**Background**
Job shops and mould makers cut steel and iron parts up to about a metre long, in small batches, over two shifts. They need an enclosed three-axis vertical machining centre with an automatic tool changer. It must rough heavily in the morning and finish accurately in the afternoon. We plan 500 machines a year. It is a middle-priced product: cost counts, but after accuracy and uptime.

**Goals**
- Travels of at least 950 mm left to right, 500 mm front to back and 400 mm up and down.
- Spindle nose comes down to 200 mm or less above the table and rises to 550 mm or more.
- Holds parts of 1,150 x 500 mm and 800 kg.
- Rapids of 35 m/min, 28 m/min vertically. Continuous feed force of 4.5 kN, vertically when pushing down.
- Spindle: 12,000 rpm, 15 kW and 90 N·m continuous.
- At least 25 tools, each up to 80 mm across with full neighbours, 250 mm long and 7 kg. Tool to tool in 4 s.
- Positions within 0.02 mm over the full travel, once warm.
- Front doorway at least 1.2 m wide.
- At least 150 l of coolant. Chips leave during cutting, into containers emptied from behind.

**Constraints**
- Customers' tooling: BT40 holders with pull studs, and 18 mm T-slots.
- Floor space 2.8 m wide by 3.7 m deep, control panel in any position; height 3.1 m; mass 9 t without coolant.
- Three-phase 200 V, at most 40 kVA; shop air at 6 bar.
- Indoors, 5 to 40 °C, with flood coolant and hot chips.
- Machine safety to ISO 16090-1, electrics to IEC 60204-1.
- Our works has heavy and light machining, grinding, gear cutting, sheet metal, welding, painting, electrical assembly and a fitting hall. Suppliers cover castings, forgings, extrusions, plastics, rubber, springs, heat treatment, circuit boards and standard machine elements.

## Design

**Where the 800 kg should move**

The heavy part and the long travel decide the layout. The obvious machine is a C-shaped column with the table on a cross slide. At the brief's limits, a 1,150 table moving 950 sweeps 2,100 mm. With some 550 for the tools beside it, only 150 of the 2.8 m is left for walls and covers. At the end of travel the 800 kg also hangs 475 mm off centre: 800 x 9.81 x 0.475 = 3.7 kN·m tilting the slide.

So the part moves only front to back, on a bed, and the spindle does the rest. A fixed bridge stands behind, a saddle runs across it, and the head runs up and down the saddle. The load's centre stays between table rails 740 apart. The price is a large bridge casting and a head 470 mm in front of the bridge's rails.

Both cross rails lie on one upright face, 585 apart, so they can be finished together. With the tool's tip at the table, 800 above the floor, 4.5 kN front to back puts 4.5 x (2,110 - 800) / 585 = 10.1 kN on the lower rail from cutting alone, shared by two blocks. Size 45 roller guides are chosen for stiffness rather than for that load.

Bed, bridge, table, saddle and headstock are sand-cast GJL-300. A welded frame needs no patterns, but it damps less and needs long seams; 500 sets a year carry the patterns. The castings get draft, and all but the headstock get cored rooms between ribs, with openings to clear the sand. They are stress-relieved before they are finish-milled, and the rail seats are scraped or ground. Each rail sits in a 6 mm step that gives it a shoulder. Eight M24 screws and two 16 mm dowels join bridge to bed, and eight M30 jack bolts level the machine.

**One drive, three axes**

A 19 N·m, 2,000 rpm servo on a 40 mm ball screw suits all three axes; only the lead needs settling. At 90 % efficiency, lead 20 gives 19 x 2π x 0.9 / 0.020 = 5.4 kN and 40 m/min. Lead 25 falls to 4.3 kN and lead 16 to 32 m/min, so both fail in x and y. Vertically, 32 m/min is enough, so lead 16 gives 6.7 kN, and that motor has a brake to hold the head. Bracket, tail support and bearing cap are the same piece on every axis, 1,500 of each a year. The tail bearing can float 0.25 as the screw warms. Polyurethane buffers meet the nut at both ends.

**The spindle**

A belt over a 100 mm pulley at 12,000 rpm runs at 63 m/s, and its pull loads the bearings. I put the motor inside the spindle and accept its heat, which an oil jacket carries to a cooler. The bought motor gives 18.5 kW and 110 N·m continuous, and 15,000 rpm. Front bearings of 70 x 110 then see 15,000 x 90 = 1.35 million mm/min, so they get ceramic balls and oil-air rather than grease. The rear pair floats.

Disc springs clamp the tool with 10 kN, rising to 12 kN over the 8 mm release; the last 0.5 knocks the taper loose. The release piston has 4,320 mm², so 50 bar gives 21.6 kN. Its 13 mm stroke takes 56 ml, which an 80 ml air-oil booster supplies from shop air without a hydraulic pack. The shaft is case-hardened 20MnCr5, ground. With the cover under the head, the hoses, the cables and the encoder's sensor off, the whole cartridge comes out downward after eight M10 screws.

**Tools in 550 mm of width**

A flat carousel for 25 tools at 100 pitch is about 800 across, plus the tools. Stood on edge, the ring fits between the work-room wall and the outer skin, 550 apart. With 32 pots on a 510 radius the pitch is 100, so 80 mm tools have 20 between them. From pot mouth to outer sheet there is 327 mm for a 250 mm tool.

The tools lie level in the ring, so an air cylinder swings the top pot upright. A double arm then exchanges two tools. Separate actuators for turning and lowering could get out of step, so one geared motor turns one cam wheel with a groove for each motion. The arm drops 115, which clears the 100.4 of taper and pull stud. During the half turn a 7 kg tool pushes sideways out of its claw with about 85 N (55 rad/s² x 0.22 m x 7 kg). The keeper's spring gives 95 N, but along the keeper, which meets that push at a slant. It can't be relied on to hold the tool, so sprung pins block the keepers whenever the arm is down.

The pots are moulded in PA6-GF30: 16,000 a year pay for a mould with side cores, and ask for 3 mm walls and rounded roots. Two ball plungers hold the pull stud with 216 N against the tool's 69 N weight. The cam wheel is nitrided 42CrMo4.

**Doors, chips and coolant**

A single leaf for a 1.2 m doorway has nowhere to go: the front left of the doorway is 735 wide, and right of it 385. Two leaves of about 690 therefore telescope to the left, and one lock holds both. Panels are mostly 2 mm DC01, laser cut, folded and powder coated, which suits 500 a year without press tools. The windows of the leaves are 8 mm polycarbonate behind a steel grid, which costs some view.

Sloping chutes on both sides of the table's ways lead the chips into two troughs. Coils of 70 mm diameter carry them to pans on the rear tank, under fixed hoods. Front liner, chutes and troughs are one welded tub, so coolant meets few joints.

Guides, screws, bearings, motors, drives, control, bellows, pumps and cooler are bought.

**Order of building**

The bed is levelled and takes its rails, table and drive. The bridge is squared to the table rails, bolted, then reamed with the bed and dowelled. Saddle, head and spindle cartridge follow, then magazine and cam box, which are braced to the bridge. Inner walls and way covers go in before the tub and the outer panels, because their screws are reached from the front. Doors, cabinet, tank and most of the hoses and wiring come last.

**Check against the brief**

- Travels: met, 1,050, 560 and 460.
- Nose above table: met, 150 to 610.
- Parts: mass met, 900 kg on a table of 1,300 x 560 with four 18 mm T-slots. Size missed while the tool setter stands on the table, as its foot covers 110 x 80 near the left rear corner and reaches 72.5 mm into a part 500 deep that lies against the front edge; met once it is unbolted. Before release the setter has to move to a bracket at the rear edge, clear of the part but within the spindle's reach, which ends at that edge. With the setter's middle there, half its foot stands on the table, and a part against the front edge clears it by 560 - 40 - 500 = 20 mm. The bracket, and the way of the setter's hose and cable to it, have to be worked out.
- Rapids: met, 40 and 32 m/min. Feed force: downward met, 6.7 kN; in x and y 5.4 kN before the drag of ways, wipers and the nut's preload, so met if that takes less than 0.9 kN, which has to be measured.
- Spindle: met, BT40, 15,000 rpm, 18.5 kW, 110 N·m.
- Tools: met for number, diameter, length and mass.
- Tool to tool: to be tested. The cam's 330° at 154°/s take 2.1 s, and unclamping and clamping about 0.3 s each.
- Accuracy: to be tested. The encoders sit on the motors, and one kelvin lengthens 1,050 mm of screw by 12 µm, so this depends on warm-up and compensation. Two kelvin use up the 0.02, so the compensation has to be worked out before release; if it can't hold that, the axes need linear scales.
- Doorway: met, 1,328 clear with the leaves open and the control panel swung to the right; turned toward the doorway, the panel stands in front of its right edge.
- Coolant: met, 190 l. Chips: outlets and pans are at the rear as asked; flow with stringy chips is to be tested.
- Space: met, about 2.53 m wide, 3.3 m deep with the panel turned toward the doorway, 2,746 high with the head up. Mass: met, 7.5 t.
- Supply: met, 35 kVA at 200 V, air at 6 bar.
- 5 to 40 °C, flood coolant and hot chips: to be tested, above all the cabinet, which is cooled only by filtered room air.
- Machine safety: missed, while 800 kg has to come in under the lamp valance beside the operator, a hand can reach a turning chip coil, and the stop buttons and door switches cut off neither the coils nor the changer's arm. Both are fed from ahead of the contactor that the safety relay drops, and the torque-off input of the changer's inverter isn't wired. With the doors open, a hand can reach the coils over the sill too, so before release the relay has to stop coils and arm. It also has to stop the air cylinders of pot and shutter, whose valves, like the dump valve, obey only the interface board. The rest of it, and the electrics: to be tested. Cost: not costed. Uptime over two shifts: not shown; the lives of spindle bearings, ball screws and disc springs have to be worked out.

There are four weak spots, of which I accept the second and third. The lamp valance reaches forward to y = 200 and the table only to 215, so a crane cannot lower a part straight down; heavy parts come in under the valance on a fork or C-hook. There 800 kg can swing or slip beside the operator, so before release the valance has to open and let a crane's rope hang over the middle of the forward table, with room for hook and slings in front of the header. The door tracks there leave only 547 - 495 = 52 mm behind the rope, so this has to be tried with a hook for 800 kg. With the table fully back, the sloping cover leaves about 500 mm above its rear edge. A 250 mm tool in the arm passes 245 mm above the table's left 165 mm, so taller work has to keep off that strip, or be short enough front to back for the table to carry it clear. The two chip pans hold only about 21 l each, so heavy roughing means frequent emptying. With a pan drawn out, a hand can reach the turning coil from below, so before release each pan needs a safety switch that stops the coils; chips then wait in the troughs. The safety relay can't stop them as it is wired: it drops the drives' contactor, and the coils' starters are fed from ahead of that. How the switches cut the starters, even if a starter's contact welds, has to be worked out. None of the changes due before release is in the model yet: it still has the tool setter on the table and a valance that doesn't open, and it lacks the pan switches and the wiring by which the safety relay stops the coils, the changer's arm and the air cylinders.

design.py (build123d, millimetres) builds the pieces and their assembly, and ends with product, the parts list, where each made piece names the folder of its shop programs. Its other words: bodies: what moves as one, the first standing still; joins: how the copies of a body hold; joints: a tree, each at 0 in the pose drawn; stops: copies that meet at the end of a range; couples: gears, screws, belts and cables; followers: pushed along until they touch; springs: their two ends; order: each copy with the way it comes from, and how far; show: about six seconds of the product at work; pushed: stays until it is moved on; yearly: how many are made in a year; spec: the ratings, loads, sizes and flows of such a product; drives: what moves each axis; tools: tool points with their payload; unit: two parts of one bought reducer or screw; harnesses: wires and cables with their ends, holds and runs, cut to length; fills: oil, gas, sand, potting or vacuum in a vessel, not drawn; tolerances: datums, sizes and fits that matter, by piece. Part 1 of 12:

FILE: design.py
"""Double-column vertical machining centre: 1,050 x 560 x 460 travel, No. 40 motor spindle, 32 tools.

x runs to the right from the table's middle, y back from the front apron, z up from the floor.
Each module gives its sizes, its pieces, and then their places and screws in the order of assembly.
"""
import math
from contextlib import contextmanager

from build123d import *


# ======================================================================== Main sizes
X_TRAVEL, Y_TRAVEL, Z_TRAVEL = 1050, 560, 460
TABLE_LENGTH, TABLE_WIDTH, TABLE_TOP = 1300, 560, 800
SPINDLE_Y = 775
NOSE_LOW = TABLE_TOP + 150
NOSE_HIGH = NOSE_LOW + Z_TRAVEL
X_NOW, Y_NOW, NOSE_NOW = 90, 0, 960

LEFT, RIGHT, BACK, ROOF = -1400, 1050, 2260, 2200  # enclosure
PLINTH_FOOT, PLINTH_TOP, SILL = 65, 340, 700
DOORWAY = 665  # half the door opening
PARTITION, LINER, REAR_WALL = -850, 1020, 1548  # faces of the work room
SHEET, LIP, LIP_SCREW, WIDE_HOLE = 2, 25, 15, 6  # panel thickness, flange width, screw line on a flange, hole for M5 in a long pattern
# The cut edges of panels and castings are broken 0.3, by brush or file, before they are coated

HOME = Location()
TABLE = Pos(0, SPINDLE_Y + Y_NOW, TABLE_TOP)
SADDLE = Pos(X_NOW, 0, 0)
HEAD = Pos(X_NOW, SPINDLE_Y, NOSE_NOW)
PX, NX, PY, NY, UP, DOWN = (1, 0, 0), (-1, 0, 0), (0, 1, 0), (0, -1, 0), (0, 0, 1), (0, 0, -1)
BOTH, CUT = (-1, 1), Mode.SUBTRACT

IRON, PANEL_STEEL, PLATE_STEEL, C45 = "cast iron GJL-300", "steel DC01", "mild steel S235", "steel C45"
WHITE, GREY, DARK, CHARCOAL = "#e6e1d6 paint", "#9a9d9e paint", "#2b2c2e paint", "#47484b paint"
BRIGHT, BLACK = "ground steel", "blackened steel"

# thread: pitch, clearance hole, cap head, key, counterbore
METRIC = {3: (0.5, 3.4, 5.5, 2.5, 6.5), 4: (0.7, 4.5, 7, 3, 8), 5: (0.8, 5.5, 8.5, 4, 10), 6: (1, 6.6, 10, 5, 11), 8: (1.25, 9, 13, 6, 15),
          10: (1.5, 11, 16, 8, 18), 12: (1.75, 14, 18, 10, 20), 16: (2, 18, 24, 14, 26), 24: (3, 26, 36, 19, 40), 30: (3.5, 33, 45, 22, 50)}
BUTTON_HEAD = {4: (7.6, 2.2, 2.5), 5: (9.5, 2.75, 3), 6: (10.5, 3.3, 4), 8: (14, 4.4, 5)}  # ISO 7380: across, high, key
PORTS = {"M5": (5, 0.8, 6), "M6": (6, 1, 8), "M12": (12, 1.75, 15), "G1/8": (9.73, 0.907, 8.5), "G1/4": (13.16, 1.337, 12.5), "G1/2": (20.96, 1.814, 14.5)}  # across, pitch, deep
DRAFT, TIE_SLOT, CABLE_BEND, WIRE_BEND = 1, 5, 25, 8
PLUG_LONG = {"M23": 64, "M17": 52, "M12": 39, "M8": 30, "D-sub": 34, "RJ45": 22, "pluggable": 10, "ring": 9, "ferrule": 5}
CORE_COLOURS = ("brown", "blue", "black", "white", "grey", "pink", "red", "violet", "yellow", "green", "orange", "turquoise")
SCREW_NORM = {"Cap screw": "ISO4762", "Button screw": "ISO7380"}
PANEL_SCREW = "Button screw M5x8"


# ======================================================================== Features
def plane(axis, at):
    """The sketch plane square to an axis. Its coordinates are y, z on "X"; x, z on "Y"; x, y on "Z"."""
    return {"X": Plane.YZ.offset(at), "Y": Plane.XZ.offset(-at), "Z": Plane.XY.offset(at)}[axis]


def along(axis):
    return Vector({"X": PX, "Y": PY, "Z": UP}[axis])


def outline(points, r=0):
    """A face through corners (u, v) or (u, v, radius); r is the radius of the corners that name none, and a negative one is a chamfer."""
    ends = []
    for before, corner, after in zip([points[-1], *points[:-1]], points, [*points[1:], points[0]]):
        p, radius = Vector(*corner[:2]), corner[2] if len(corner) > 2 else r
        a, b = (Vector(*before[:2]) - p).normalized(), (Vector(*after[:2]) - p).normalized()
        half = math.radians(a.get_angle(b)) / 2
        if radius > 0:
            reach = radius / math.tan(half)
            ends.append((p + a * reach, p + (a + b).normalized() * (radius / math.sin(half) - radius), p + b * reach))
        else:
            ends.append((p - a * radius, p - b * radius) if radius else (p,))
    edges = []
    for this, following in zip(ends, [*ends[1:], ends[0]]):
        if len(this) > 1:
            edges.append(Edge.make_three_point_arc(*this) if len(this) == 3 else Edge.make_line(*this))
        if (following[0] - this[-1]).length > 1e-6:
            edges.append(Edge.make_line(this[-1], following[0]))
    return Face(Wire(edges))


def rect(u0, u1, v0, v1, r=0):
    return [(u0, v0, r), (u1, v0, r), (u1, v1, r), (u0, v1, r)]


def centred(u, v, wide, high, r=0):
    return rect(u - wide / 2, u + wide / 2, v - high / 2, v + high / 2, r)


def mirrored(half):
    """An outline from its right half."""
    return [*half, *[(-p[0], *p[1:]) for p in reversed(half) if p[0]]]


def prism(axis, start, end, *outlines, r=0, mode=Mode.ADD):
    """Extrudes outlines along an axis from start to end."""
    faces = [plane(axis, min(start, end)) * outline(o, r) for o in outlines]
    extrude(faces, amount=abs(end - start), dir=along(axis), mode=mode)


def block(x0, x1, y0, y1, z0, z1, r=0, mode=Mode.ADD):
    prism("Z", z0, z1, rect(x0, x1, y0, y1, r), mode=mode)


def drafted(axis, start, end, *outlines, r=0, mode=Mode.ADD):
    """Extrudes outlines from start to end, narrowing by the draft of a pattern."""
    sheet = plane(axis, start)
    side = math.copysign(1, sheet.z_dir.dot(along(axis)) * (end - start))
    for corners in outlines:
        corners = [(u, side * v, *rest) for u, v, *rest in corners]
        face = next(f for f in (outline(corners, r), outline(corners[::-1], r)) if f.normal_at().Z > 0)
        add(Plane(sheet.origin, sheet.x_dir, sheet.z_dir * side) * Solid.extrude_taper(face, (0, 0, abs(end - start)), DRAFT), mode=mode)


def cored(axis, start, end, *outlines, r=15):
    """Rooms of a casting, rounded along the axis and bevelled at their ends."""
    rooms = [Solid.extrude(plane(axis, start) * outline([c[:2] for c in o], r), along(axis) * (end - start)) for o in outlines]
    add([room.chamfer(r / 2, None, room.edges() - room.edges().filter_by(getattr(Axis, axis))) for room in rooms])


def rounds(axis, start, end, d, *centres, mode=Mode.ADD):
    """Bosses or bores along an axis."""
    faces = [plane(axis, min(start, end)) * Pos(*c) * Face(Wire.make_circle(d / 2)) for c in centres or [(0, 0)]]
    extrude(faces, amount=abs(end - start), dir=along(axis), mode=mode)


def turned(profile, at=HOME, mode=Mode.ADD):
    """Revolves a profile of (diameter, z) about z."""
    face = at * (Plane.XZ * outline([(p[0] / 2, *p[1:]) for p in profile]))
    revolve(face, Axis.Z.located(at), mode=mode)


def ring(outer, inner, z0, z1, at=HOME):
    turned([(inner, z0), (outer, z0), (outer, z1), (inner, z1)], at)


def hexagon(flats):
    return circle(flats / math.cos(math.radians(30)), 6)


def circle(d, n, start=0):
    return [(d / 2 * math.cos(a), d / 2 * math.sin(a)) for a in (math.radians(start + 360 * k / n) for k in range(n))]


def spread(first, last, n):
    return [first + (last - first) * k / (n - 1) for k in range(n)]


def moved_in(points, by):
    """The corners of a path whose sides have each moved to their left."""
    sides = [(Vector(*a[:2]), (Vector(*b[:2]) - Vector(*a[:2])).normalized()) for a, b in zip(points, points[1:])]
    sides = [(p + Vector(-w.Y, w.X) * d, w) for (p, w), d in zip(sides, by)]
    corners = [p + w * ((q - p).cross(v).Z / w.cross(v).Z) for (p, w), (q, v) in zip(sides, sides[1:])]
    last = Vector(*points[-1][:2]) + Vector(-sides[-1][1].Y, sides[-1][1].X) * by[-1]
    return [(c.X, c.Y) for c in (sides[0][0], *corners, last)]


def bent(path, t=SHEET, r=None):
    """The section of a sheet that lies to the left of a path, with bends of inside radius r (one thickness)."""
    r, other = r or t, moved_in(path, [t] * (len(path) - 1))
    left = [(b[0] - a[0]) * (c[1] - b[1]) > (b[1] - a[1]) * (c[0] - b[0]) for a, b, c in zip(path, path[1:], path[2:])]
    near = [(*p, r + t * turn) for p, turn in zip(path[1:], left)]
    far = [(*p, r + t * (not turn)) for p, turn in zip(other[1:], left)]
    return [path[0], *near, path[-1], other[-1], *far[::-1], other[0]]


def band(path, near, far):
    """The strip between two distances to the left of a path."""
    n = len(path) - 1
    return moved_in(path, [near] * n) + moved_in(path, [far] * n)[::-1]


def folded(axis, start, end, path, t=SHEET, r=None):
    prism(axis, start, end, bent(path, t, r))


def pan(axis, face, inward, corners, flanges, t=SHEET):
    """A sheet whose outer face lies at face, with square flanges toward inward (1 or -1).
    corners run anticlockwise; flanges: {side: width, or (width, gap at its start, gap at its end)}; side k starts at corner k."""
    n, sheet, way = len(corners), plane(axis, face), along(axis) * inward
    inset = [2 * t * (k % n in flanges) for k in range(-1, n)]
    flat = moved_in([corners[-1], *corners, corners[0]], inset)[1:-1]
    prism(axis, face, face + inward * t, flat)
    hollow = [(Vector(*flat[k]) - Vector(*flat[k - 1])).cross(Vector(*flat[(k + 1) % n]) - Vector(*flat[k])).Z < 0 for k in range(n)]
    for k, flange in flanges.items():
        width, *gaps = flange if isinstance(flange, tuple) else (flange, 0, 0)
        gaps = [max(g, width + t if hollow[j % n] else t / 2) for g, j in zip(gaps, (k, k + 1))]
        a, b = Vector(*flat[k]), Vector(*flat[(k + 1) % n])
        run = (b - a).normalized()
        root = sheet.from_local_coords(a + run * gaps[0])
        out = sheet.x_dir * run.Y - sheet.y_dir * run.X
        section = outline([(0, 0), (2 * t, 0, 2 * t), (2 * t, width), (t, width), (t, t, t), (0, t)])
        extrude(Plane(root, out, out.cross(way)) * section, amount=(b - a).length - sum(gaps), dir=sheet.x_dir * run.X + sheet.y_dir * run.Y)


def frame(origin, z, x=None):
    """A place with its z axis (and x axis) along the given ways."""
    return Plane(origin, x or (PY if abs(Vector(z).X) > 0.9 else Vector(PX) - Vector(z) * Vector(z).X), z).location


def screw_holes(name):
    """Drills and taps the piece for its screws, dowels and ports. A blind hole ends in the drill's point."""
    cutters, over = [], 0.01
    for h in HOLES.get(name, {}).values():
        r, depth = h["d"] / 2, h["depth"]
        wide, step = (h["tap"], h["tap_depth"]) if "tap" in h else h.get("counterbore", (h["d"], 0))
        mouth = [(0, -over), (wide / 2, -over), *([(wide / 2, step), (r, step)] if step else [])]
        end = [(r, depth), (0, depth + 0.6 * r)] if "tap" in h or h.get("blind") else [(r, depth + over), (0, depth + over)]
        cutters.append(frame(h["at"], h["along"]) * Solid.revolve(Plane.XZ * outline(mouth + end), 360, Axis.Z))
    if cutters:
        add(cutters, mode=CUT)


def screw_slots(name, play):
    """Draws the piece's clearance holes out to slots along x, by play to either side."""
    slots = [(h, outline(centred(0, 0, h["d"] + 2 * play, h["d"], h["d"] / 2))) for h in HOLES[name].values() if "tap" not in h]
    add([frame(h["at"], h["along"]) * Pos(0, 0, -0.01) * Solid.extrude(slot, (0, 0, h["depth"] + 0.02)) for h, slot in slots], mode=CUT)


def tie_slots(name, thick=8):
    """Cuts the slots for the piece's cable ties."""
    add([place * Pos(0, 0, 1) * Solid.extrude(outline(centred(0, 0, TIE_SLOT, 2 * TIE_SLOT)), (0, 0, -1 - thick)) for place in TIE_SLOTS[name].values()], mode=CUT)


# ======================================================================== Parts list, places and order of assembly
PIECES, PLACES, HOLES, TIE_SLOTS, BODIES, JOINS, STEPS, HARNESSES = {}, {}, {}, {}, {"frame": []}, [], [[]], []


def made(name, material, finish, **more):
    PIECES[name] = {"folder": name.lower().replace(" ", "_"), "material": material, "finish": finish, **more}
    return lambda maker: maker


def bought(name, what, finish=None, **more):
    PIECES[name] = {"bought": what, **({"finish": finish} if finish else {}), **more}
    return lambda maker: maker


def thread(male, d, pitch, z0, z1, at=(0, 0)):
    return {"male": male, "d": d, "pitch": pitch, "from": [*at, z0], "to": [*at, z1]}


def spot(at, p=(0, 0, 0)):
    return [round(c, 4) + 0 for c in (at * Pos(*p)).position]


def heading(at, way):
    return [round(c, 7) + 0 for c in (at * Pos(*way)).position - at.position]


def place_of(copy):
    name, _, number = copy.rpartition("-")
    return PLACES[name][int(number) - 1]


def body_of(copy):
    return next(body for body, copies in BODIES.items() if copy in copies)


def way_in(come, travel, then):
    """A straight way, or a path from the piece's place outward whose further legs are then."""
    return {"path": [list(Vector(come) * travel), *map(list, then)]} if then else {"from": list(come), "travel": travel}


def put(name, at=HOME, come=UP, travel=60, body="frame", also=False, then=()):
    """One step of the order: copies of a piece come to their places. also: in the step before. Returns their names."""
    places, copies = PLACES.setdefault(name, []), []
    for place in at if isinstance(at, list) else [at]:
        places.append(place)
        copies.append(f"{name}-{len(places)}")
    BODIES.setdefault(body, []).extend(copies)
    if also:
        STEPS[-1][-1]["put"] += copies
    else:
        STEPS[-1].append({"put": list(copies), **way_in(come, travel, then)})
    return copies if isinstance(at, list) else copies[0]


@contextmanager
def aside(name, come=UP, travel=60, then=()):
    """What is put inside is built on the bench, and goes in as one."""
    STEPS.append([])
    yield
    steps = STEPS.pop()
    STEPS[-1] += [{"group": name, "steps": steps}, {"put": ["@" + name], **way_in(come, travel, then)}]


@contextmanager
def before(copy):
    """What is put inside comes earlier in the order: just before this copy or group."""
    STEPS.append([])
    yield
    k = next(k for k, step in enumerate(STEPS[0]) if copy in step.get("put", ()))
    STEPS[0][k:k] = STEPS.pop()


def join(how, copy, *others):
    JOINS.extend([other, copy, how] for other in others)


def hole(copy, mouth, way, **sizes):
    """Notes a hole for the copy's piece, in the piece's own coordinates."""
    back, name = place_of(copy).inverse(), copy.rpartition("-")[0]
    at, way = [round(c, 3) for c in spot(back, mouth)], [round(c, 6) for c in heading(back, way)]
    key = tuple(round(c + 0.003, 1) for c in [*at, *way, sizes["d"]])
    if key not in HOLES.setdefault(name, {}):
        HOLES[name][key] = {"at": at, "along": way, **sizes}
        if "tap" in sizes and "bought" in PIECES[name]:
            end = list(Vector(*at) + Vector(*way) * sizes["tap_depth"])
            PIECES[name].setdefault("threads", []).append({"male": False, "d": sizes["tap"], "pitch": sizes.get("pitch") or METRIC[sizes["tap"]][0], "from": at, "to": end})


def tap(copy, mouth, way, d, reach):
    pitch = METRIC[d][0]
    hole(copy, mouth, way, d=round(d - pitch, 1), tap=d, tap_depth=math.ceil(reach + 1.5 * pitch), depth=math.ceil(reach + 4.5 * pitch))


def fasten(screw, seats, way, grip, through, into, at=HOME, sink=0, then=(), clear=None):
    """Screws whose heads bear at seats (sink deep in a counterbore), pass grip through the copies named, and are tapped into the last.
    clear: a wider hole than the medium one, where the pattern is long."""
    kind, _, size = screw.rpartition(" ")
    d, length = map(int, size[1:].split("x"))
    bought(screw, f"{SCREW_NORM[kind]} {size}", BLACK if kind == "Cap screw" else "zinc steel")
    way, seats = Vector(*heading(at, way)), [Vector(*spot(at, s)) for s in seats]
    for seat in seats:
        for k, copy in enumerate([through] if isinstance(through, str) else through):
            sunk = {"counterbore": [METRIC[d][4], sink]} if sink and not k else {}
            hole(copy, seat - way * sink, way, d=clear or METRIC[d][1], depth=grip + sink, **sunk)
        tap(into, seat + way * grip, way, d, length - grip)
    return put(screw, [frame(seat, -way) for seat in seats], -way, length + sink + 2, body_of(into), then=then)


def stitch(through, into, way, seats, at=HOME, then=(), clear=None):
    """Panel screws through one sheet into the next."""
    return fasten(PANEL_SCREW, seats, way, SHEET, through, into, at, then=then, clear=clear)


def dowel(d, long, seats, way, grip, through, into, at=HOME, then=()):
    """Dowels at seats in a joint face: grip of their length stands in through, the rest is pressed into the other."""
    name, way, seats = f"Dowel {d}x{long}", Vector(*heading(at, way)), [Vector(*spot(at, s)) for s in seats]
    bought(name, f"ISO2338 {d}x{long}")
    for seat in seats:
        hole(into, seat, way, d=d, depth=long - grip + 2, reamed=True)
        if through:
            hole(through, seat - way * grip, way, d=d, depth=grip, reamed=True)
    join("press", into, *put(name, [frame(seat - way * grip, way) for seat in seats], -way, long + 2, body_of(into), then=then))


def passage(copy, mouth, way, d, depth, at=HOME, blind=True):
    hole(copy, spot(at, mouth), heading(at, way), d=d, depth=depth, blind=blind)


def fitting(copy, mouth, out, at=HOME):
    """Where a hose ends."""
    return {"on": copy, "by": "fitting", "at": spot(at, mouth), "out": heading(at, out)}


def port(copy, size, mouth, way, bore=0, depth=0, at=HOME):
    """A tapped port, and the passage that goes on from it."""
    d, pitch, deep = PORTS[size]
    hole(copy, spot(at, mouth), heading(at, way), d=round(d - pitch, 1), depth=math.ceil(deep + 2 * pitch), tap=d, tap_depth=deep, pitch=pitch)
    if bore:
        passage(copy, mouth, way, bore, depth, at)
    return fitting(copy, mouth, -Vector(way), at)


def plugged(copy, size, mouth, way, bore, depth, at=HOME):
    """A passage whose mouth is shut by a screw plug."""
    d, out = PORTS[size][0], port(copy, size, mouth, way, bore, depth, at)["out"]
    bought(f"Set screw {size}", f"ISO4026 {size}x{d}", BLACK)
    put(f"Set screw {size}", frame(spot(at, Vector(mouth) + Vector(way) / 2), out), out, d + 4, body_of(copy))


def set_screw(copy, tip, wall):
    """An M6 set screw through a wall of the copy; tip: the place where it bears, with z pointing outward."""
    bought("Set screw M6", "ISO4026 M6x6", BLACK)
    hole(copy, spot(tip, (0, 0, wall)), heading(tip, DOWN), d=5, depth=wall + 4, tap=6, tap_depth=wall + 2)
    return put("Set screw M6", tip * Pos(0, 0, 6), heading(tip, UP), wall + 2, body_of(copy))


def tie(copy, middle, way, at=HOME):
    """A cable tie round a hose and a bar of the copy."""
    return {"tie": copy, "at": spot(at, middle), "along": heading(at, Vector(way).normalized())}


def tie_row(copy, start, out, way, across, at=HOME, lift=0):
    """A row of ties on a sheet, for lines that run along way in lanes counted across from start. Returns what ties one of them down through two slots."""
    def hold(d, lane=0):
        for s in BOTH:
            slot = place_of(copy).inverse() * at * frame(start, out, across) * Pos(lane + s * (d + TIE_SLOT) / 2, 0, 0)
            TIE_SLOTS.setdefault(copy.rpartition("-")[0], {})[tuple(spot(slot))] = slot
        return tie(copy, Vector(start) + Vector(across) * lane + Vector(out).normalized() * (d / 2 + lift), way, at)

    return hold


def socket(copy, kind, mouth, out, at=HOME, **ways):
    """Where a cable ends."""
    return {**fitting(copy, mouth, out, at), "by": kind, **({"keyed": "label"} if kind.startswith(("M8", "M12", "pluggable")) else {}), **{word: heading(at, way) for word, way in ways.items()}}


def union(size, end):
    """Screws a hose union into a port, and returns where the hose ends on it."""
    d, pitch, deep = PORTS[size]
    bought(f"Union {size.replace('/', '_')}", f"hose union {size}" + " with non-return valve" * (size == "G1/2"), "nickel", material="brass C360", threads=[thread(True, d, pitch, 0, 2.5 - deep)])
    at = frame(end["at"], end["out"])
    return fitting(put(f"Union {size.replace('/', '_')}", at, end["out"], deep + 2, body_of(end["on"])), (0, 0, 2 * deep), UP, at)


def easy_curve(start, leaving, points, end, arriving):
    """How a hose or cable lies by itself between two holds."""
    if points:
        return Edge.make_spline([start, *map(Vector, points), end], [leaving, arriving])
    reach = (end - start).length / 3 / math.cos(math.radians(leaving.get_angle(arriving)) / 4) ** 2
    return Edge.make_bezier(start, start + leaving * reach, end - arriving * reach, end)


def dressed_length(corners, bend):
    """Along straight legs with rounded corners."""
    legs = [Vector(b) - Vector(a) for a, b in zip(corners, corners[1:])]
    turns = [math.radians(a.get_angle(b)) for a, b in zip(legs, legs[1:])]
    return sum(leg.length for leg in legs) - bend * sum(2 * math.tan(turn / 2) - turn for turn in turns)


def loom(name, lines, *routes):
    """A harness. lines: a hose, a cable or a list of wires, each with its two ends. A route leads from an end or a hold over further holds to another one.
    Before a hold may stand points that it is led along, its free length, and the words of that run."""
    harness, names = {"name": name, "ends": {}, "holds": {}, "runs": []}, {}

    def node(item):
        group = harness["ends" if "out" in item else "holds"]
        key = names.setdefault(tuple(item["at"]), chr(ord("a") + len(group)) if "out" in item else f"h{len(group) + 1}")
        group.setdefault(key, item.get("header", item))
        return key

    def passing(item, sense):
        if "out" not in item:
            return node(item), Vector(item["at"]), Vector(item["along"])
        plug = PLUG_LONG.get(item["by"].split()[0], 0) * ("exit" not in item)
        return node(item), Vector(item["at"]) + Vector(item["out"]) * plug, Vector(item.get("exit", item["out"])) * sense

    for start, *route in routes:
        last, points, words, length = passing(start, 1), [], {}, None
        for item in route:
            if isinstance(item, (tuple, list)):
                points.append(list(item))
            elif not isinstance(item, dict):
                length = item
            elif "at" not in item:
                words = item
            else:
                this = passing(item, -1)
                curve = easy_curve(*last[1:], points, *this[1:])
                if not points and not length and last[2].get_angle(this[2]) > 60:
                    points = [[round(c) for c in curve @ t] for t in ((0.2, 0.4, 0.6, 0.8) if last[2].get_angle(this[2]) > 170 and curve.length > 400 else (0.3, 0.7))]
                length = length or (dressed_length([last[1], *points, this[1]], WIRE_BEND if isinstance(lines[0][0], list) else CABLE_BEND) if "dressed" in words else curve.length)
                harness["runs"].append({"via": [last[0], math.ceil(length - 0.01), *points, this[0]], **words})
                if "chain" in words:
                    harness["holds"][this[0]] = {**item, "along": list(last[2])}
                last, points, words, length = this, [], {}, None
    pin = lambda end, k, net: str(end["nets"].index(net) + 1 if "nets" in end else k)
    for kind, a, b in lines:
        if isinstance(kind, list):
            harness.setdefault("wires", []).extend([net, *(f"{node(end)}.{pin(end, k, net)}" for end in (a, b)), *rest] for k, (net, *rest) in enumerate(kind, 1))
        else:
            cores = {"cores": [[net, pin(a, k, net), pin(b, k, net), *rest] for k, (net, *rest) in enumerate(kind["cores"], 1)]} if "cores" in kind else {}
            harness.setdefault("cables", []).append({**kind, **cores, "from": node(a), "to": node(b)})
    HARNESSES.append(harness)


def lay(name, kind, *route):
    """One line, or one set of single cores, from the first end of its route to the last."""
    if "singles" in kind:
        nets = [single["cores"][0][0] for single in kind["singles"]]
        loom(name, [(single, {**route[0], "nets": nets}, {**route[-1], "nets": nets}) for single in kind["singles"]], route)
    else:
        loom(name, [(kind, route[0], route[-1])], route)


@contextmanager
def laid_after(copy):
    """The hoses named inside are fitted right after this copy."""
    first = len(HARNESSES)
    yield
    for harness in HARNESSES[first:]:
        harness["after"] = copy


def tube(what, d, bore):
    return {"kind": f"{what} hose {d}x{bore}", "d": d}


def motor_cable(motor, mm2, d, amps, brake=False):
    nets = [("U", "black", amps), ("V", "brown", amps), ("W", "grey", amps), ("PE", "green-yellow", 0), *[("BRAKE+", "red 1 mm2", 1), ("BRAKE-", "blue 1 mm2", 1)] * brake]
    return {"kind": f"{len(nets)}x{mm2:g} screened chain cable", "d": d, "cores": [(net if net == "PE" else f"{motor} {net}", *rest) for net, *rest in nets]}


def single_cores(motor, mm2, d, amps):
    """A cable for each core, where one for all would be too thick for the chain's radius."""
    cores = motor_cable(motor, mm2, d, amps)["cores"]
    return {"d": math.ceil(2.4 * d), "singles": [{"kind": f"1x{mm2:g} screened single-core chain cable", "d": d, "cores": [core]} for core in cores]}


def control_cable(nets, mm2, d, amps=0.3, what="control cable"):
    return {"kind": f"{len(nets)}x{mm2:g} {what}", "d": d, "cores": [(net, colour, amps) for net, colour in zip(nets, CORE_COLOURS)]}


def wires(mm2, amps, *nets):
    """Single wires in the colours of EN 60204: power black, 24 V blue."""
    return [(net, f"{mm2:g} mm2 " + ("green-yellow" if net == "PE" else "black" if net.endswith(("L1", "L2", "L3", "DC+", "DC-")) else "blue"), amps * (net != "PE")) for net in nets]


def phases(circuit):
    return [f"{circuit} L{k}" for k in (1, 2, 3)]


def make_union(size):
    d, _, deep = PORTS[size]
    with BuildPart() as p:
        turned([(0, 2.5 - deep), (d, 2.5 - deep, -0.8), (d, 0), (d + 3, 0), (d + 3, 2 * deep, -1), (0, 2 * deep)])
        prism("Z", 0, deep, hexagon(round(d + 4)))
        if size == "G1/2":
            rounds("Z", -deep, 2 * deep - 2, 14, mode=CUT)
            rounds("Z", 0, 2 * deep, 5.5, *circle(9, 4), mode=CUT)
        else:
            rounds("Z", -deep, 2 * deep, round(0.44 * d), mode=CUT)
    return p.part


def make_dowel(d, long):
    with BuildPart() as p:
        turned([(0, 0), (d, 0, -d / 10), (d, long, -d / 10), (0, long)])
    return p.part


def make_plug(d):
    with BuildPart() as p:
        turned([(0, -d), (d, -d, -d / 10), (d, 0), (0, 0)])
        prism("Z", -0.4 * d, 0, hexagon(d / 2), mode=CUT)
    return p.part


def make_cap_screw(d, length):
    _, _, head, key, _ = METRIC[d]
    with BuildPart() as p:
        turned([(0, -length), (d - 1, -length), (d, 0.5 - length), (d, 0), (head, 0), (head, 0.9 * d), (head - 0.2 * d, d), (0, d)])
        prism("Z", 0.45 * d, d, hexagon(key), mode=CUT)
    return p.part


def make_button_screw(d, length):
    head, high, key = BUTTON_HEAD[d]
    with BuildPart() as p:
        turned([(0, -length), (d, -length), (d, 0), (head, 0), (head, 0.15 * high), (0.85 * head, 0.5 * high), (0.45 * head, high), (0, high)])
        prism("Z", 0.4 * high, high, hexagon(key), mode=CUT)
    return p.part


def make_nut(d, flats, high):
    with BuildPart() as p:
        prism("Z", 0, high, hexagon(flats))
        rounds("Z", 0, high, d, mode=CUT)
    return p.part


def o_ring(bore, cord):
    with BuildPart() as p:
        Torus((bore + cord) / 2, cord / 2)
    return p.part


def plain_ring(outer, inner, high, edge=0):
    with BuildPart() as p:
        turned(rect(inner, outer, 0, high, -edge))
    return p.part


# ======================================================================== Guides and feed drives
RAIL_WIDE, RAIL_HIGH, RAIL_PITCH, RAIL_SINK = 45, 38, 105, 17  # rail 45
BLOCK_WIDE, BLOCK_LONG, BLOCK_HIGH, BLOCK_FLANGE, BLOCK_HOLES = 120, 140, 60, 15, (100, 80)  # flange block 45
RAIL_HOLES, RAIL_LONG = {"X": 17, "Y": 11, "Z": 9}, {"X": 1800, "Y": 1100, "Z": 920}
SCREW_D, SCREW_END, COUPLING_SEAT, COUPLING_HUBS = 40, 30, 25, (49, 99)
LEAD, STROKE = {"X": 20, "Y": 20, "Z": 16}, {"X": X_TRAVEL, "Y": Y_TRAVEL, "Z": Z_TRAVEL}
NUT_BODY, NUT_FLANGE, NUT_FLATS, NUT_CIRCLE, NUT_RIM, NUT_LONG, LUG, LUG_HALF = 63, 93, 70, 78, 14, 110, 80, 55  # ball nut 40
SERVO, SERVO_SPIGOT, SERVO_CIRCLE, SERVO_SHAFT, SERVO_REACH, SERVO_FLANGE = 180, 114.3, 200, 35, 79, 18  # servo 180
# A feed drive is laid out along z from its motor's flange; the pad that it stands on lies at y = -DRIVE_HEIGHT.
DRIVE_HEIGHT, BRACKET_HALF, BRACKET_LONG, BRACKET_FOOT, BRACKET_BOLT = 95, 92, 210, 25, 76
THRUST_AT, THRUST_WIDE, THRUST_D, CAP_THICK, CAP_CIRCLE = 160, 45, 62, 12, 105
BUFFER, OVERTRAVEL, TAIL_LONG, TAIL_BEARING, FLOAT = 30, 4, 50, 17, 0.25  # the nut meets a buffer before anything else runs out
NUT_NEAREST = BRACKET_LONG + CAP_THICK + BUFFER + OVERTRAVEL + NUT_RIM
TAIL_RING = TAIL_BEARING + 16 + FLOAT
TAIL = {axis: NUT_NEAREST + stroke + NUT_LONG + OVERTRAVEL + BUFFER for axis, stroke in STROKE.items()}
SPOT_FACE, BEARING_HOUSING, HOUSING_AT, SCREW_HOLE, COUPLING_HOLE, SPIGOT_DEEP, CIRCLIP_GROOVE = 2, 140, 145, 52, 90, 6, (65, 2.15)
BRACKET_BORE = [(SERVO_SPIGOT, 0), (SERVO_SPIGOT, SPIGOT_DEEP), (COUPLING_HOLE, SPIGOT_DEEP), (COUPLING_HOLE, BRACKET_FOOT + 10), (SCREW_HOLE, BRACKET_FOOT + 10),
                (SCREW_HOLE, THRUST_AT), (THRUST_D, THRUST_AT), (THRUST_D, BRACKET_LONG)]
STRIP_WIDE, STRIP_THICK, BLOCK_INLET, DISTRIBUTOR, MOUNT_HIGH, BASE_HIGH = 26, 0.3, (40, 61.5, 42), (35, 22, 11), 9, 6
RAIL_SECTION = mirrored([(22.5, 0), (22.5, 10), (15, 17), (15, 21), (22.5, 27), (22.5, 33), (18, RAIL_HIGH)])


def rail(axis):
    with BuildPart() as p:
        prism("Y", -RAIL_LONG[axis] / 2, RAIL_LONG[axis] / 2, RAIL_SECTION)
        if axis == "Z":
            prism("Z", RAIL_HIGH - STRIP_THICK, RAIL_HIGH, centred(0, 0, STRIP_WIDE, RAIL_LONG[axis]), mode=CUT)
        screw_holes(f"{axis} rail")
    return p.part


@bought("X rail", "linear roller guide 45", BRIGHT, grams=16500)
def make_x_rail():
    return rail("X")


@bought("Y rail", "linear roller guide 45", BRIGHT, grams=10100)
def make_y_rail():
    return rail("Y")


@bought("Z rail", "linear roller guide 45", BRIGHT, grams=8400)
def make_z_rail():
    return rail("Z")


@bought("Rail cap", "rail hole cap 20", "#8f9c98 plastic", material="acetal (POM)", grams=2)
def make_rail_cap():
    with BuildPart() as p:
        rounds("Z", -4, 0, 20)
    return p.part


@bought("Rail strip", "self-adhesive stainless cover strip for rail 45", BRIGHT, material="stainless steel 304", grams=57)
def make_rail_strip():
    with BuildPart() as p:
        prism("Z", RAIL_HIGH - STRIP_THICK, RAIL_HIGH, centred(0, 0, STRIP_WIDE, RAIL_LONG["Z"]))
    return p.part


@bought("Guide block", "linear roller guide 45", BLACK, grams=3200)
def make_guide_block():
    with BuildPart() as p:
        under = BLOCK_HIGH - BLOCK_FLANGE
        prism("Y", -53, 53, mirrored([(40, 9.5), (40, under), (BLOCK_WIDE / 2, under), (BLOCK_WIDE / 2, BLOCK_HIGH)]))
        prism("Y", -BLOCK_LONG / 2, BLOCK_LONG / 2, rect(-40, 40, 9.5, BLOCK_HIGH - 2))  # return caps with wipers
        prism("Y", -BLOCK_LONG / 2, BLOCK_LONG / 2, [(x + math.copysign(0.04, x), z + 0.04 * (z == RAIL_HIGH)) for x, z in RAIL_SECTION], mode=CUT)
        x, y, z = BLOCK_INLET
        for s in BOTH:  # oil inlets; the one that is used is pierced
            rounds("X", s * x, s * (x - 5), 5, (-y, z), (y, z), mode=CUT)
        screw_holes("Guide block")
    return p.part


def ball_screw(axis):
    with BuildPart() as p:
        shoulder, tail = THRUST_AT + THRUST_WIDE, TAIL[axis] + TAIL_BEARING
        turned([(0, 82), (COUPLING_SEAT, 82), (COUPLING_SEAT, 113), (SCREW_END, 113), (SCREW_END, shoulder), (SCREW_D, shoulder),
                (SCREW_D, tail), (SCREW_END, tail), (SCREW_END, tail + 24), (0, tail + 24)])
    return p.part


@bought("X screw", "ground ball screw 40 x 20 C3, X", BRIGHT, grams=13000, threads=[thread(True, SCREW_END, 1.5, 113, 138)])
def make_x_screw():
    return ball_screw("X")


@bought("Y screw", "ground ball screw 40 x 20 C3, Y", BRIGHT, grams=8300, threads=[thread(True, SCREW_END, 1.5, 113, 138)])
def make_y_screw():
    return ball_screw("Y")


@bought("Z screw", "ground ball screw 40 x 16 C3, Z", BRIGHT, grams=7300, threads=[thread(True, SCREW_END, 1.5, 113, 138)])
def make_z_screw():
    return ball_screw("Z")


def ball_nut(axis):
    with BuildPart() as p:
        turned([(SCREW_D + 0.1, -NUT_RIM), (NUT_FLANGE, -NUT_RIM), (NUT_FLANGE, 0), (NUT_BODY - 0.04, 0), (NUT_BODY - 0.04, NUT_LONG), (SCREW_D + 0.1, NUT_LONG)])
        prism("Z", -NUT_RIM, 0, *[rect(-50, 50, s * NUT_FLATS / 2, s * 50) for s in BOTH], mode=CUT)
        for s in BOTH:  # oil inlets
            rounds("X", s * NUT_FLANGE / 2, s * (NUT_FLANGE / 2 - 8), 5, (0, -NUT_RIM / 2), mode=CUT)
        screw_holes(f"{axis} nut")
    return p.part


@bought("X nut", "ground ball screw 40 x 20 C3, X", BRIGHT, grams=2000)
def make_x_nut():
    return ball_nut("X")


@bought("Y nut", "ground ball screw 40 x 20 C3, Y", BRIGHT, grams=2000)
def make_y_nut():
    return ball_nut("Y")


@bought("Z nut", "ground ball screw 40 x 16 C3, Z", BRIGHT, grams=2000)
def make_z_nut():
    return ball_nut("Z")


def motor_bracket_form():
    trough, wall, sole, ledge = 58, 12, -DRIVE_HEIGHT, BRACKET_FOOT + SPOT_FACE - DRIVE_HEIGHT
    with BuildPart() as p:
        prism("Z", 0, BRACKET_FOOT, mirrored([(BRACKET_HALF, sole), (BRACKET_HALF - 3.5, BRACKET_HALF, 16)]))
        prism("X", -BRACKET_HALF, BRACKET_HALF, [(ledge, BRACKET_FOOT), (BRACKET_HALF, BRACKET_FOOT - 3), (BRACKET_HALF, BRACKET_FOOT)], mode=CUT)  # draft
        prism("Z", HOUSING_AT, BRACKET_LONG, mirrored([(BEARING_HOUSING / 2 + 2, ledge), (BEARING_HOUSING / 2 - 1, BEARING_HOUSING / 2, BEARING_HOUSING / 2 - 1)]))
        prism("X", -BRACKET_HALF, BRACKET_HALF, [(ledge, HOUSING_AT), (BEARING_HOUSING / 2, HOUSING_AT), (BEARING_HOUSING / 2, HOUSING_AT + 2.5)], mode=CUT)
        prism("Z", BRACKET_FOOT - 3, BRACKET_LONG, mirrored([(BRACKET_HALF, sole), (BRACKET_HALF - 1, ledge, 3), (trough + 1, ledge, 6), (trough - 1, 30, 5)]))
        drafted("Y", 30, -50, rect(wall - trough, trough - wall, BRACKET_FOOT, HOUSING_AT - 1, 8), mode=CUT)  # coupling well
    return p.part


@made("Motor bracket", IRON, WHITE)
def make_motor_bracket():
    with BuildPart() as p:
        add(motor_bracket_form())
        turned([(0, 0), *BRACKET_BORE, (0, BRACKET_LONG)], mode=CUT)  # servo 180 input
        screw_holes("Motor bracket")
    return p.part


@bought("Thrust set outer", "ball screw support bearing set 30 x 62 x 45, sealed", BRIGHT, grams=420)
def make_thrust_set_outer():
    return plain_ring(THRUST_D, 44.1, THRUST_WIDE)


@bought("Thrust set inner", "ball screw support bearing set 30 x 62 x 45, sealed", BRIGHT, grams=260)
def make_thrust_set_inner():
    return plain_ring(44, SCREW_END, THRUST_WIDE)


@made("Bearing cap", C45, BLACK)
def make_bearing_cap():
    with BuildPart() as p:
        spigot = THRUST_AT + THRUST_WIDE - BRACKET_LONG
        turned([(50, spigot), (THRUST_D - 0.1, spigot, -0.5), (THRUST_D - 0.1, 0), (BEARING_HOUSING, 0, -0.5), (BEARING_HOUSING, CAP_THICK, -1), (42, CAP_THICK, -0.5), (42, 0), (50, 0)])
        screw_holes("Bearing cap")
    return p.part


@made("Screw spacer", C45, BRIGHT)
def make_screw_spacer():
    return plain_ring(42, SCREW_END + 0.1, 25, 0.5)


@bought("Screw locknut", "precision locknut M30 x 1.5", BLACK, grams=180, threads=[thread(False, SCREW_END, 1.5, 0, 20)])
def make_screw_locknut():
    with BuildPart() as p:
        ring(50, SCREW_END, 0, 20)
        prism("Z", 0, 20, *[centred(u, v, 5, 5) for u, v in circle(50, 4)], mode=CUT)
    return p.part


@bought("Coupling", "clamping disc coupling 80, bores 35 and 25, 130 N m", BLACK, grams=1500)
def make_coupling():
    with BuildPart() as p:
        turned([(SERVO_SHAFT, 38), (74, 38), (74, 60), (80, 60), (80, 69), (74, 69), (74, 79), (80, 79), (80, 88), (74, 88), (74, 110),
                (COUPLING_SEAT, 110), (COUPLING_SEAT, 81), (SERVO_SHAFT, 81)])
        prism("Y", -1, 1, *[rect(0, 40, z - 11, z + 11) for z in COUPLING_HUBS], mode=CUT)
        screw_holes("Coupling")
    return p.part


def servo_case(name, long, encoder):
    with BuildPart() as p:
        half, corner = SERVO / 2, 36
        prism("Z", -SERVO_FLANGE, 0, centred(0, 0, SERVO, SERVO, 12))
        prism("Z", -long, -SERVO_FLANGE, mirrored([(corner, -half), (half, -corner), (half, corner), (corner, half)]), r=14)
        turned([(0, -long - encoder), (100, -long - encoder, 8), (110, -long), (0, -long)])
        rounds("Z", 0, 3.2, SERVO_SPIGOT - 0.04)
        block(half - 2, half + 32, -22, 22, 25 - long, 105 - long, r=6)  # power and encoder sockets
        rounds("Z", -40, 3.2, SERVO_SHAFT + 0.1, mode=CUT)
        screw_holes(name)
    return p.part


@bought("Servo case", "AC servo motor 180, 4 kW, 19 N m, 2000 rpm, absolute encoder", "black paint", grams=23100)
def make_servo_case():
    return servo_case("Servo case", 165, 45)


@bought("Servo shaft", "AC servo motor 180, 4 kW, 19 N m, 2000 rpm, absolute encoder", BRIGHT, grams=900)
def make_servo_shaft():
    with BuildPart() as p:
        rounds("Z", -39.9, SERVO_REACH, SERVO_SHAFT)
    return p.part


@bought("Brake servo case", "AC servo motor 180, 4 kW, 19 N m, 2000 rpm, absolute encoder, 24 V brake", "black paint", grams=28600)
def make_brake_servo_case():
    return servo_case("Brake servo case", 215, 62)


@bought("Brake servo shaft", "AC servo motor 180, 4 kW, 19 N m, 2000 rpm, absolute encoder, 24 V brake", BRIGHT, grams=900)
def make_brake_servo_shaft():
    return make_servo_shaft()


def tail_support_form():
    ledge = BRACKET_FOOT + SPOT_FACE - DRIVE_HEIGHT
    with BuildPart() as p:
        prism("Z", 0, TAIL_LONG, mirrored([(BRACKET_HALF, -DRIVE_HEIGHT), (BRACKET_HALF - 1, ledge, 3), (58, ledge, 5), (55, 54, 54)]))
    return p.part


@made("Tail support", IRON, DARK)
def make_tail_support():
    with BuildPart() as p:
        add(tail_support_form())
        seat = TAIL_BEARING - FLOAT  # housing seat 6206: the bearing floats as the screw warms
        turned([(0, 0), (SCREW_HOLE, 0), (SCREW_HOLE, seat), (THRUST_D, seat), (THRUST_D, TAIL_LONG - 1), (THRUST_D + 2, TAIL_LONG), (0, TAIL_LONG)], mode=CUT)
        rounds("Z", TAIL_RING, TAIL_RING + CIRCLIP_GROOVE[1], CIRCLIP_GROOVE[0], mode=CUT)
        screw_holes("Tail support")
    return p.part


@bought("Tail bearing outer", "BEARING 6206")
def make_tail_bearing_outer():
    return plain_ring(THRUST_D, 40.3, 16)


@bought("Tail bearing inner", "BEARING 6206")
def make_tail_bearing_inner():
    return plain_ring(40.2, SCREW_END, 16)


@bought("Tail circlip", "internal circlip DIN 472 62 x 2", BLACK, material="spring steel", flexible=True)
def make_tail_circlip():
    with BuildPart() as p:
        ring(CIRCLIP_GROOVE[0], 55, 0, 2)
        block(-6, 6, 0, 40, 0, 2, mode=CUT)
    return p.part


@bought("Buffer", "polyurethane ring buffer 64 x 44 x 30", "black rubber", material="rubber PU", grams=60)
def make_buffer():
    return plain_ring(64, 44, BUFFER)


@bought("Oil distributor", "piston distributor for way oil, five outlets of 0.1 ml, side or base inlet", "brass", grams=260)
def make_oil_distributor():
    x, y, z = DISTRIBUTOR
    with BuildPart() as p:
        block(-x, x, -y, y, 0, 2 * z, r=2)
        for s in BOTH:
            rounds("X", s * x, s * (x - 8), 4, (-y / 2, z), (y / 2, z), mode=CUT)
            rounds("Y", s * y, s * (y - 8), 5 + s, (0, z), mode=CUT)
        rounds("Z", 0, 8, 4, mode=CUT)
        screw_holes("Oil distributor")
    return p.part


@bought("Tie mount", "screw-in cable tie saddle M6", "black plastic", material="PA6", grams=4, threads=[thread(True, 6, 1, 0, -8)])
def make_tie_mount():
    with BuildPart() as p:
        block(-5, 5, -20, 20, 0, MOUNT_HIGH)
        block(-5, 5, -17, 17, 3, MOUNT_HIGH - 2.5, mode=CUT)
        rounds("Z", -8, 0, 6)
    return p.part


def tie_mount(copy, seat, out, way, at=HOME):
    """Screws a mount into the copy for hoses that run along way. Returns what ties one of them to it, so far to its side."""
    at = at * frame(seat, out, way)
    tap(copy, spot(at), heading(at, DOWN), 6, 8)
    mount = put("Tie mount", at, heading(at, UP), 12, body_of(copy))
    return lambda d, side=0: tie(mount, (0, side, MOUNT_HIGH + d / 2), PX, at)


@bought("Tie base", "self-adhesive cable tie base 28", "black plastic", material="PA6", grams=2)
def make_tie_base():
    with BuildPart() as p:
        prism("Z", 0, 2, centred(0, 0, 28, 28, 2))
        block(-4, 4, -7, 7, 2, BASE_HIGH)
        block(-4, 4, -4, 4, 2, BASE_HIGH - 2, mode=CUT)
    return p.part


def tie_base(copy, seat, out, way, at=HOME):
    """The same on a panel whose other side shows."""
    at = at * frame(seat, out, way)
    base = put("Tie base", at, heading(at, UP), 12, body_of(copy))
    join("glue", copy, base)
    return lambda d: tie(base, (0, 0, BASE_HIGH + d / 2), PX, at)


def oil_slide(axis, slide, at, inlets, nut_inlet, routes={}):
    """A distributor on the slide meters oil to its nut and its four blocks: inlets lie toward -x -y, -x +y, +x -y and +x +y of it. Returns its own inlet."""
    (x, y, z), line = DISTRIBUTOR, tube("white nylon oil", 4, 2.5)
    distributor = put("Oil distributor", at, heading(at, UP), 20, body_of(slide))
    fasten("Button screw M4x30", [(s * 18, 0, 2 * z) for s in BOTH], DOWN, 2 * z, distributor, slide, at)
    outlets = [fitting(distributor, (i * x, j * y / 2, z), (i, 0, 0), at) for i in BOTH for j in BOTH] + [fitting(distributor, (0, -y, z), NY, at)]
    for k, (outlet, inlet) in enumerate(zip(outlets, [*inlets, nut_inlet])):
        with laid_after(f"@{axis} screw set" if inlet is nut_inlet else distributor):
            lay(f"{axis} oil {k + 1}", line, outlet, *routes.get(k, ()), inlet)
    return fitting(distributor, (0, y, z), PY, at)


def block_inlet(copy, near):
    """The oil inlet of a guide block that lies nearest to a point."""
    x, y, z = BLOCK_INLET
    return min((fitting(copy, (i * x, j * y, z), (i, 0, 0), place_of(copy)) for i in BOTH for j in BOTH), key=lambda inlet: math.dist(inlet["at"], near))


def lay_rails(axis, places, seat, body):
    """Rails run along their own y, and are screwed down at every hole."""
    holes = [RAIL_PITCH * (k - RAIL_HOLES[axis] // 2) for k in range(RAIL_HOLES[axis])]
    for at in places:
        laid = put(f"{axis} rail", at, heading(at, UP), body=body)
        fasten("Cap screw M12x40", [(0, y, RAIL_HIGH - RAIL_SINK) for y in holes], DOWN, RAIL_HIGH - RAIL_SINK, laid, seat, at, RAIL_SINK)
        if axis == "Z":
            join("glue", laid, put("Rail strip", at, heading(at, UP), 10, body))
        else:
            join("press", laid, *put("Rail cap", [at * Pos(0, y, RAIL_HIGH) for y in holes], heading(at, UP), 10, body))


def fit_blocks(places, slide, body):
    blocks = []
    for at in places:
        blocks.append(put("Guide block", at, heading(at, DOWN), 40, body))
        seats = [(i * BLOCK_HOLES[0] / 2, j * BLOCK_HOLES[1] / 2, BLOCK_HIGH - BLOCK_FLANGE) for i in BOTH for j in BOTH]
        fasten("Cap screw M10x30", seats, UP, BLOCK_FLANGE, blocks[-1], slide, at)
    return blocks

@contextmanager
def fit_drive(axis, at, nut_at, base, slide, moving, servo="Servo", turn=0):
    """One axis: the tail support goes on before the slide; screw, bracket, coupling and motor after it."""
    fixed, rotor = body_of(base), f"{axis.lower()} screw"
    motor_side, tail_side, above = heading(at, DOWN), heading(at, UP), heading(at, PY)
    foot, on = BRACKET_FOOT - DRIVE_HEIGHT, lambda z: at * Pos(0, 0, z)
    tail = put("Tail support", on(TAIL[axis]), tail_side, 80, fixed)
    fasten("Cap screw M12x45", [(s * BRACKET_BOLT, foot, TAIL[axis] + TAIL_LONG / 2) for s in BOTH], NY, BRACKET_FOOT, tail, base, at, SPOT_FACE)
    dowel(8, 40, [(s * BRACKET_BOLT, -DRIVE_HEIGHT, TAIL[axis] + TAIL_LONG / 2 + s * 16) for s in BOTH], NY, BRACKET_FOOT + SPOT_FACE, tail, base, at)
    join("glue", tail, put("Buffer", on(TAIL[axis] - BUFFER), motor_side, 10, fixed))
    yield
    with aside(f"{axis} screw set", motor_side, TAIL[axis] - nut_at + 60):
        screw = put(f"{axis} screw", at, above, body=rotor)
        nut = put(f"{axis} nut", on(nut_at), body=moving, also=True)
    bolts = [(s * NUT_CIRCLE / 2 * math.cos(a), NUT_CIRCLE / 2 * math.sin(a), nut_at - NUT_RIM) for s in BOTH for a in map(math.radians, (-45, -15, 15, 45))]
    fasten("Cap screw M8x30", bolts, UP, NUT_RIM, nut, slide, at)
    put("Tail bearing outer", on(TAIL[axis] + TAIL_BEARING), tail_side, 40, fixed)
    join("press", screw, put("Tail bearing inner", on(TAIL[axis] + TAIL_BEARING), body=rotor, also=True))
    join("snap", tail, put("Tail circlip", on(TAIL[axis] + TAIL_RING), tail_side, 30, fixed))
    with aside(f"{axis} cap", motor_side, 180):
        cap = put("Bearing cap", on(BRACKET_LONG), body=fixed)
        join("glue", cap, put("Buffer", on(BRACKET_LONG + CAP_THICK), tail_side, 10, fixed))
    put("Thrust set outer", on(THRUST_AT), motor_side, 140, fixed)
    join("press", screw, put("Thrust set inner", on(THRUST_AT), body=rotor, also=True))
    bracket = put("Motor bracket", at, motor_side, 150, fixed)
    fasten("Cap screw M12x45", [(s * BRACKET_BOLT, foot, z) for s in BOTH for z in (55, 120)], NY, BRACKET_FOOT, bracket, base, at, SPOT_FACE)
    dowel(8, 40, [(s * BRACKET_BOLT, -DRIVE_HEIGHT, 88) for s in BOTH], NY, BRACKET_FOOT + SPOT_FACE, bracket, base, at)
    fasten("Cap screw M8x25", [(u, v, BRACKET_LONG + CAP_THICK) for u, v in circle(CAP_CIRCLE, 4, 45)], DOWN, CAP_THICK, cap, bracket, at)
    put("Screw spacer", on(THRUST_AT - 25), motor_side, 170, rotor)
    put("Screw locknut", on(THRUST_AT - 45), motor_side, 150, rotor)
    coupling = put("Coupling", at, motor_side, 120, rotor)
    case = put(f"{servo} case", at * Rot(0, 0, turn), motor_side, 100, fixed)
    join("clamp", coupling, screw, put(f"{servo} shaft", at, body=rotor, also=True))
    for u, v in circle(SERVO_CIRCLE, 4, 45):
        tap(bracket, spot(at, (u, v, 0)), tail_side, 12, BRACKET_FOOT + 2)
    fasten("Cap screw M12x40", [(u, v, -SERVO_FLANGE) for u, v in circle(SERVO_CIRCLE, 4, 45)], UP, SERVO_FLANGE, case, bracket, at)
    fasten("Cap screw M8x25", [(26, 10, z) for z in COUPLING_HUBS], NY, 11, coupling, coupling, at, 24)


# ======================================================================== Bed, table, bridge, saddle
WALL, CAST_R = 22, 15  # walls and core radii of the large castings
BED_FRONT, BED_BACK, BED_HALF, BED_FOOT, BED_LEDGE = 130, 2130, 740, 90, 420
RIDGE_HALF, RIDGE_TOP, Y_RAIL_X, Y_RAIL_Z, Y_BLOCKS = 470, 545, 370, 562, 165
Y_SCREW_Z, Y_LUG = 600, 150
Y_MOTOR = SPINDLE_Y + Y_TRAVEL / 2 + Y_LUG + NUT_NEAREST
LEG_FRONT, LEG_IN, BRIDGE_HALF, LEG_FOOT, LEG_FLANGE = REAR_WALL + SHEET, 670, 930, 560, 50
X_RAIL_Y, X_RAIL_Z, X_BLOCKS = 1245, (1525, 2110), 190
BEAM_FACE, BEAM_CHIN, BEAM_UNDER, BEAM_TOP = X_RAIL_Y + 10, 1405, 1255, 2200
X_SCREW_Y, X_SCREW_Z, X_LUG = 1285, 1750, -60
X_MOTOR = X_TRAVEL / 2 + X_LUG + NUT_NEAREST
SADDLE_HALF, SADDLE_FOOT, SADDLE_BACK = 225, 1425, X_RAIL_Y - BLOCK_HIGH
Z_RAIL_X, Z_RAIL_Y, Z_BLOCKS, Z_SCREW_Y, Z_LUG = 155, 1020, (555, 855), 1060, 670
Z_MOTOR = NOSE_HIGH + Z_LUG + NUT_NEAREST
FEET = [(s * x, y) for s in BOTH for x, y in ((790, 260), (790, 800), (790, 1340), (970, 1980))]
FOOT_LUG, PAD_D, PAD_HIGH, JACK, JACK_HEAD, JACK_NUT, JACK_SEAT = 60, 140, 40, 90, 18.7, 25.6, 60
MAGAZINE_FACE, MAGAZINE_PADS = -862, (525, 1075)
SLAB, UNDERBODY, T_SLOTS = 45, 480, (-187.5, -62.5, 62.5, 187.5)
T_SLOT, KEY_SLOT = mirrored([(15, -32), (15, -20), (9, -20), (9, 0)]), rect(-9, 9, -6, 0)  # T-slot 18
TABLE_FRONT, TABLE_FOOT, TABLE_BELLY, TABLE_ARCH, TABLE_SKIRT = 20 - TABLE_WIDTH / 2, Y_RAIL_Z + BLOCK_HIGH - TABLE_TOP, -144, -122, 455
CONDUIT_D, CONDUIT_Z = 16, (TABLE_FOOT + TABLE_BELLY) / 2
SHOULDER = 6  # each rail lies in a step that is cut into its pad, and so do the blocks of each slide's master rail
TABLE_DATUM, SADDLE_DATUM, HEAD_DATUM = Y_RAIL_X + BLOCK_WIDE / 2, X_RAIL_Z[0] + BLOCK_WIDE / 2, Z_RAIL_X - BLOCK_WIDE / 2
Y_PAD, X_PAD, Z_PAD = Y_SCREW_Z - DRIVE_HEIGHT, X_SCREW_Y + DRIVE_HEIGHT, Z_SCREW_Y + DRIVE_HEIGHT
BEAM_PADS, BEAM_PAD_TOP, LIFTING_HOLES, LIFTING_D = (-525, -175, 175, 525), 340, ((400, 230), (1830, 230)), 80
BRIDGE_PARTING, BRIDGE_EYE, BOLT_POCKET, BRIDGE_DOWELS = 1720, 1700, 190, [(s * 820, LEG_FRONT + 170, LEG_FOOT) for s in BOTH]
SADDLE_FACE, SADDLE_SKIN, SADDLE_PARTING, SCREW_WELL = Z_RAIL_Y + 8, SADDLE_BACK - 5, Z_PAD, 99


def cells(first, last, n, wall=WALL):
    """n equal rooms between walls."""
    return [(a + wall, b) for a, b in zip(spread(first, last - wall, n + 1), spread(first, last - wall, n + 1)[1:])]


@made("Foundation pad", "cast iron", DARK)
def make_foundation_pad():
    with BuildPart() as p:
        turned([(0, 0), (PAD_D, 0), (PAD_D - 2, 18, 4), (70, PAD_HIGH, 4), (58, PAD_HIGH), (55, PAD_HIGH - 2), (0, PAD_HIGH - 2)])
    return p.part


@bought("Jack bolt", f"ISO4017 M30x{JACK}")
def make_jack_bolt():  # it stands on its head, so that a spanner reaches head and lock nut through the gap under the plinth
    with BuildPart() as p:
        prism("Z", 0, JACK_HEAD, hexagon(46))
        rounds("Z", -JACK, 0, 30)
    return p.part


@bought("Jack nut", "ISO4032 M30")
def make_jack_nut():
    return make_nut(30, 46, JACK_NUT)
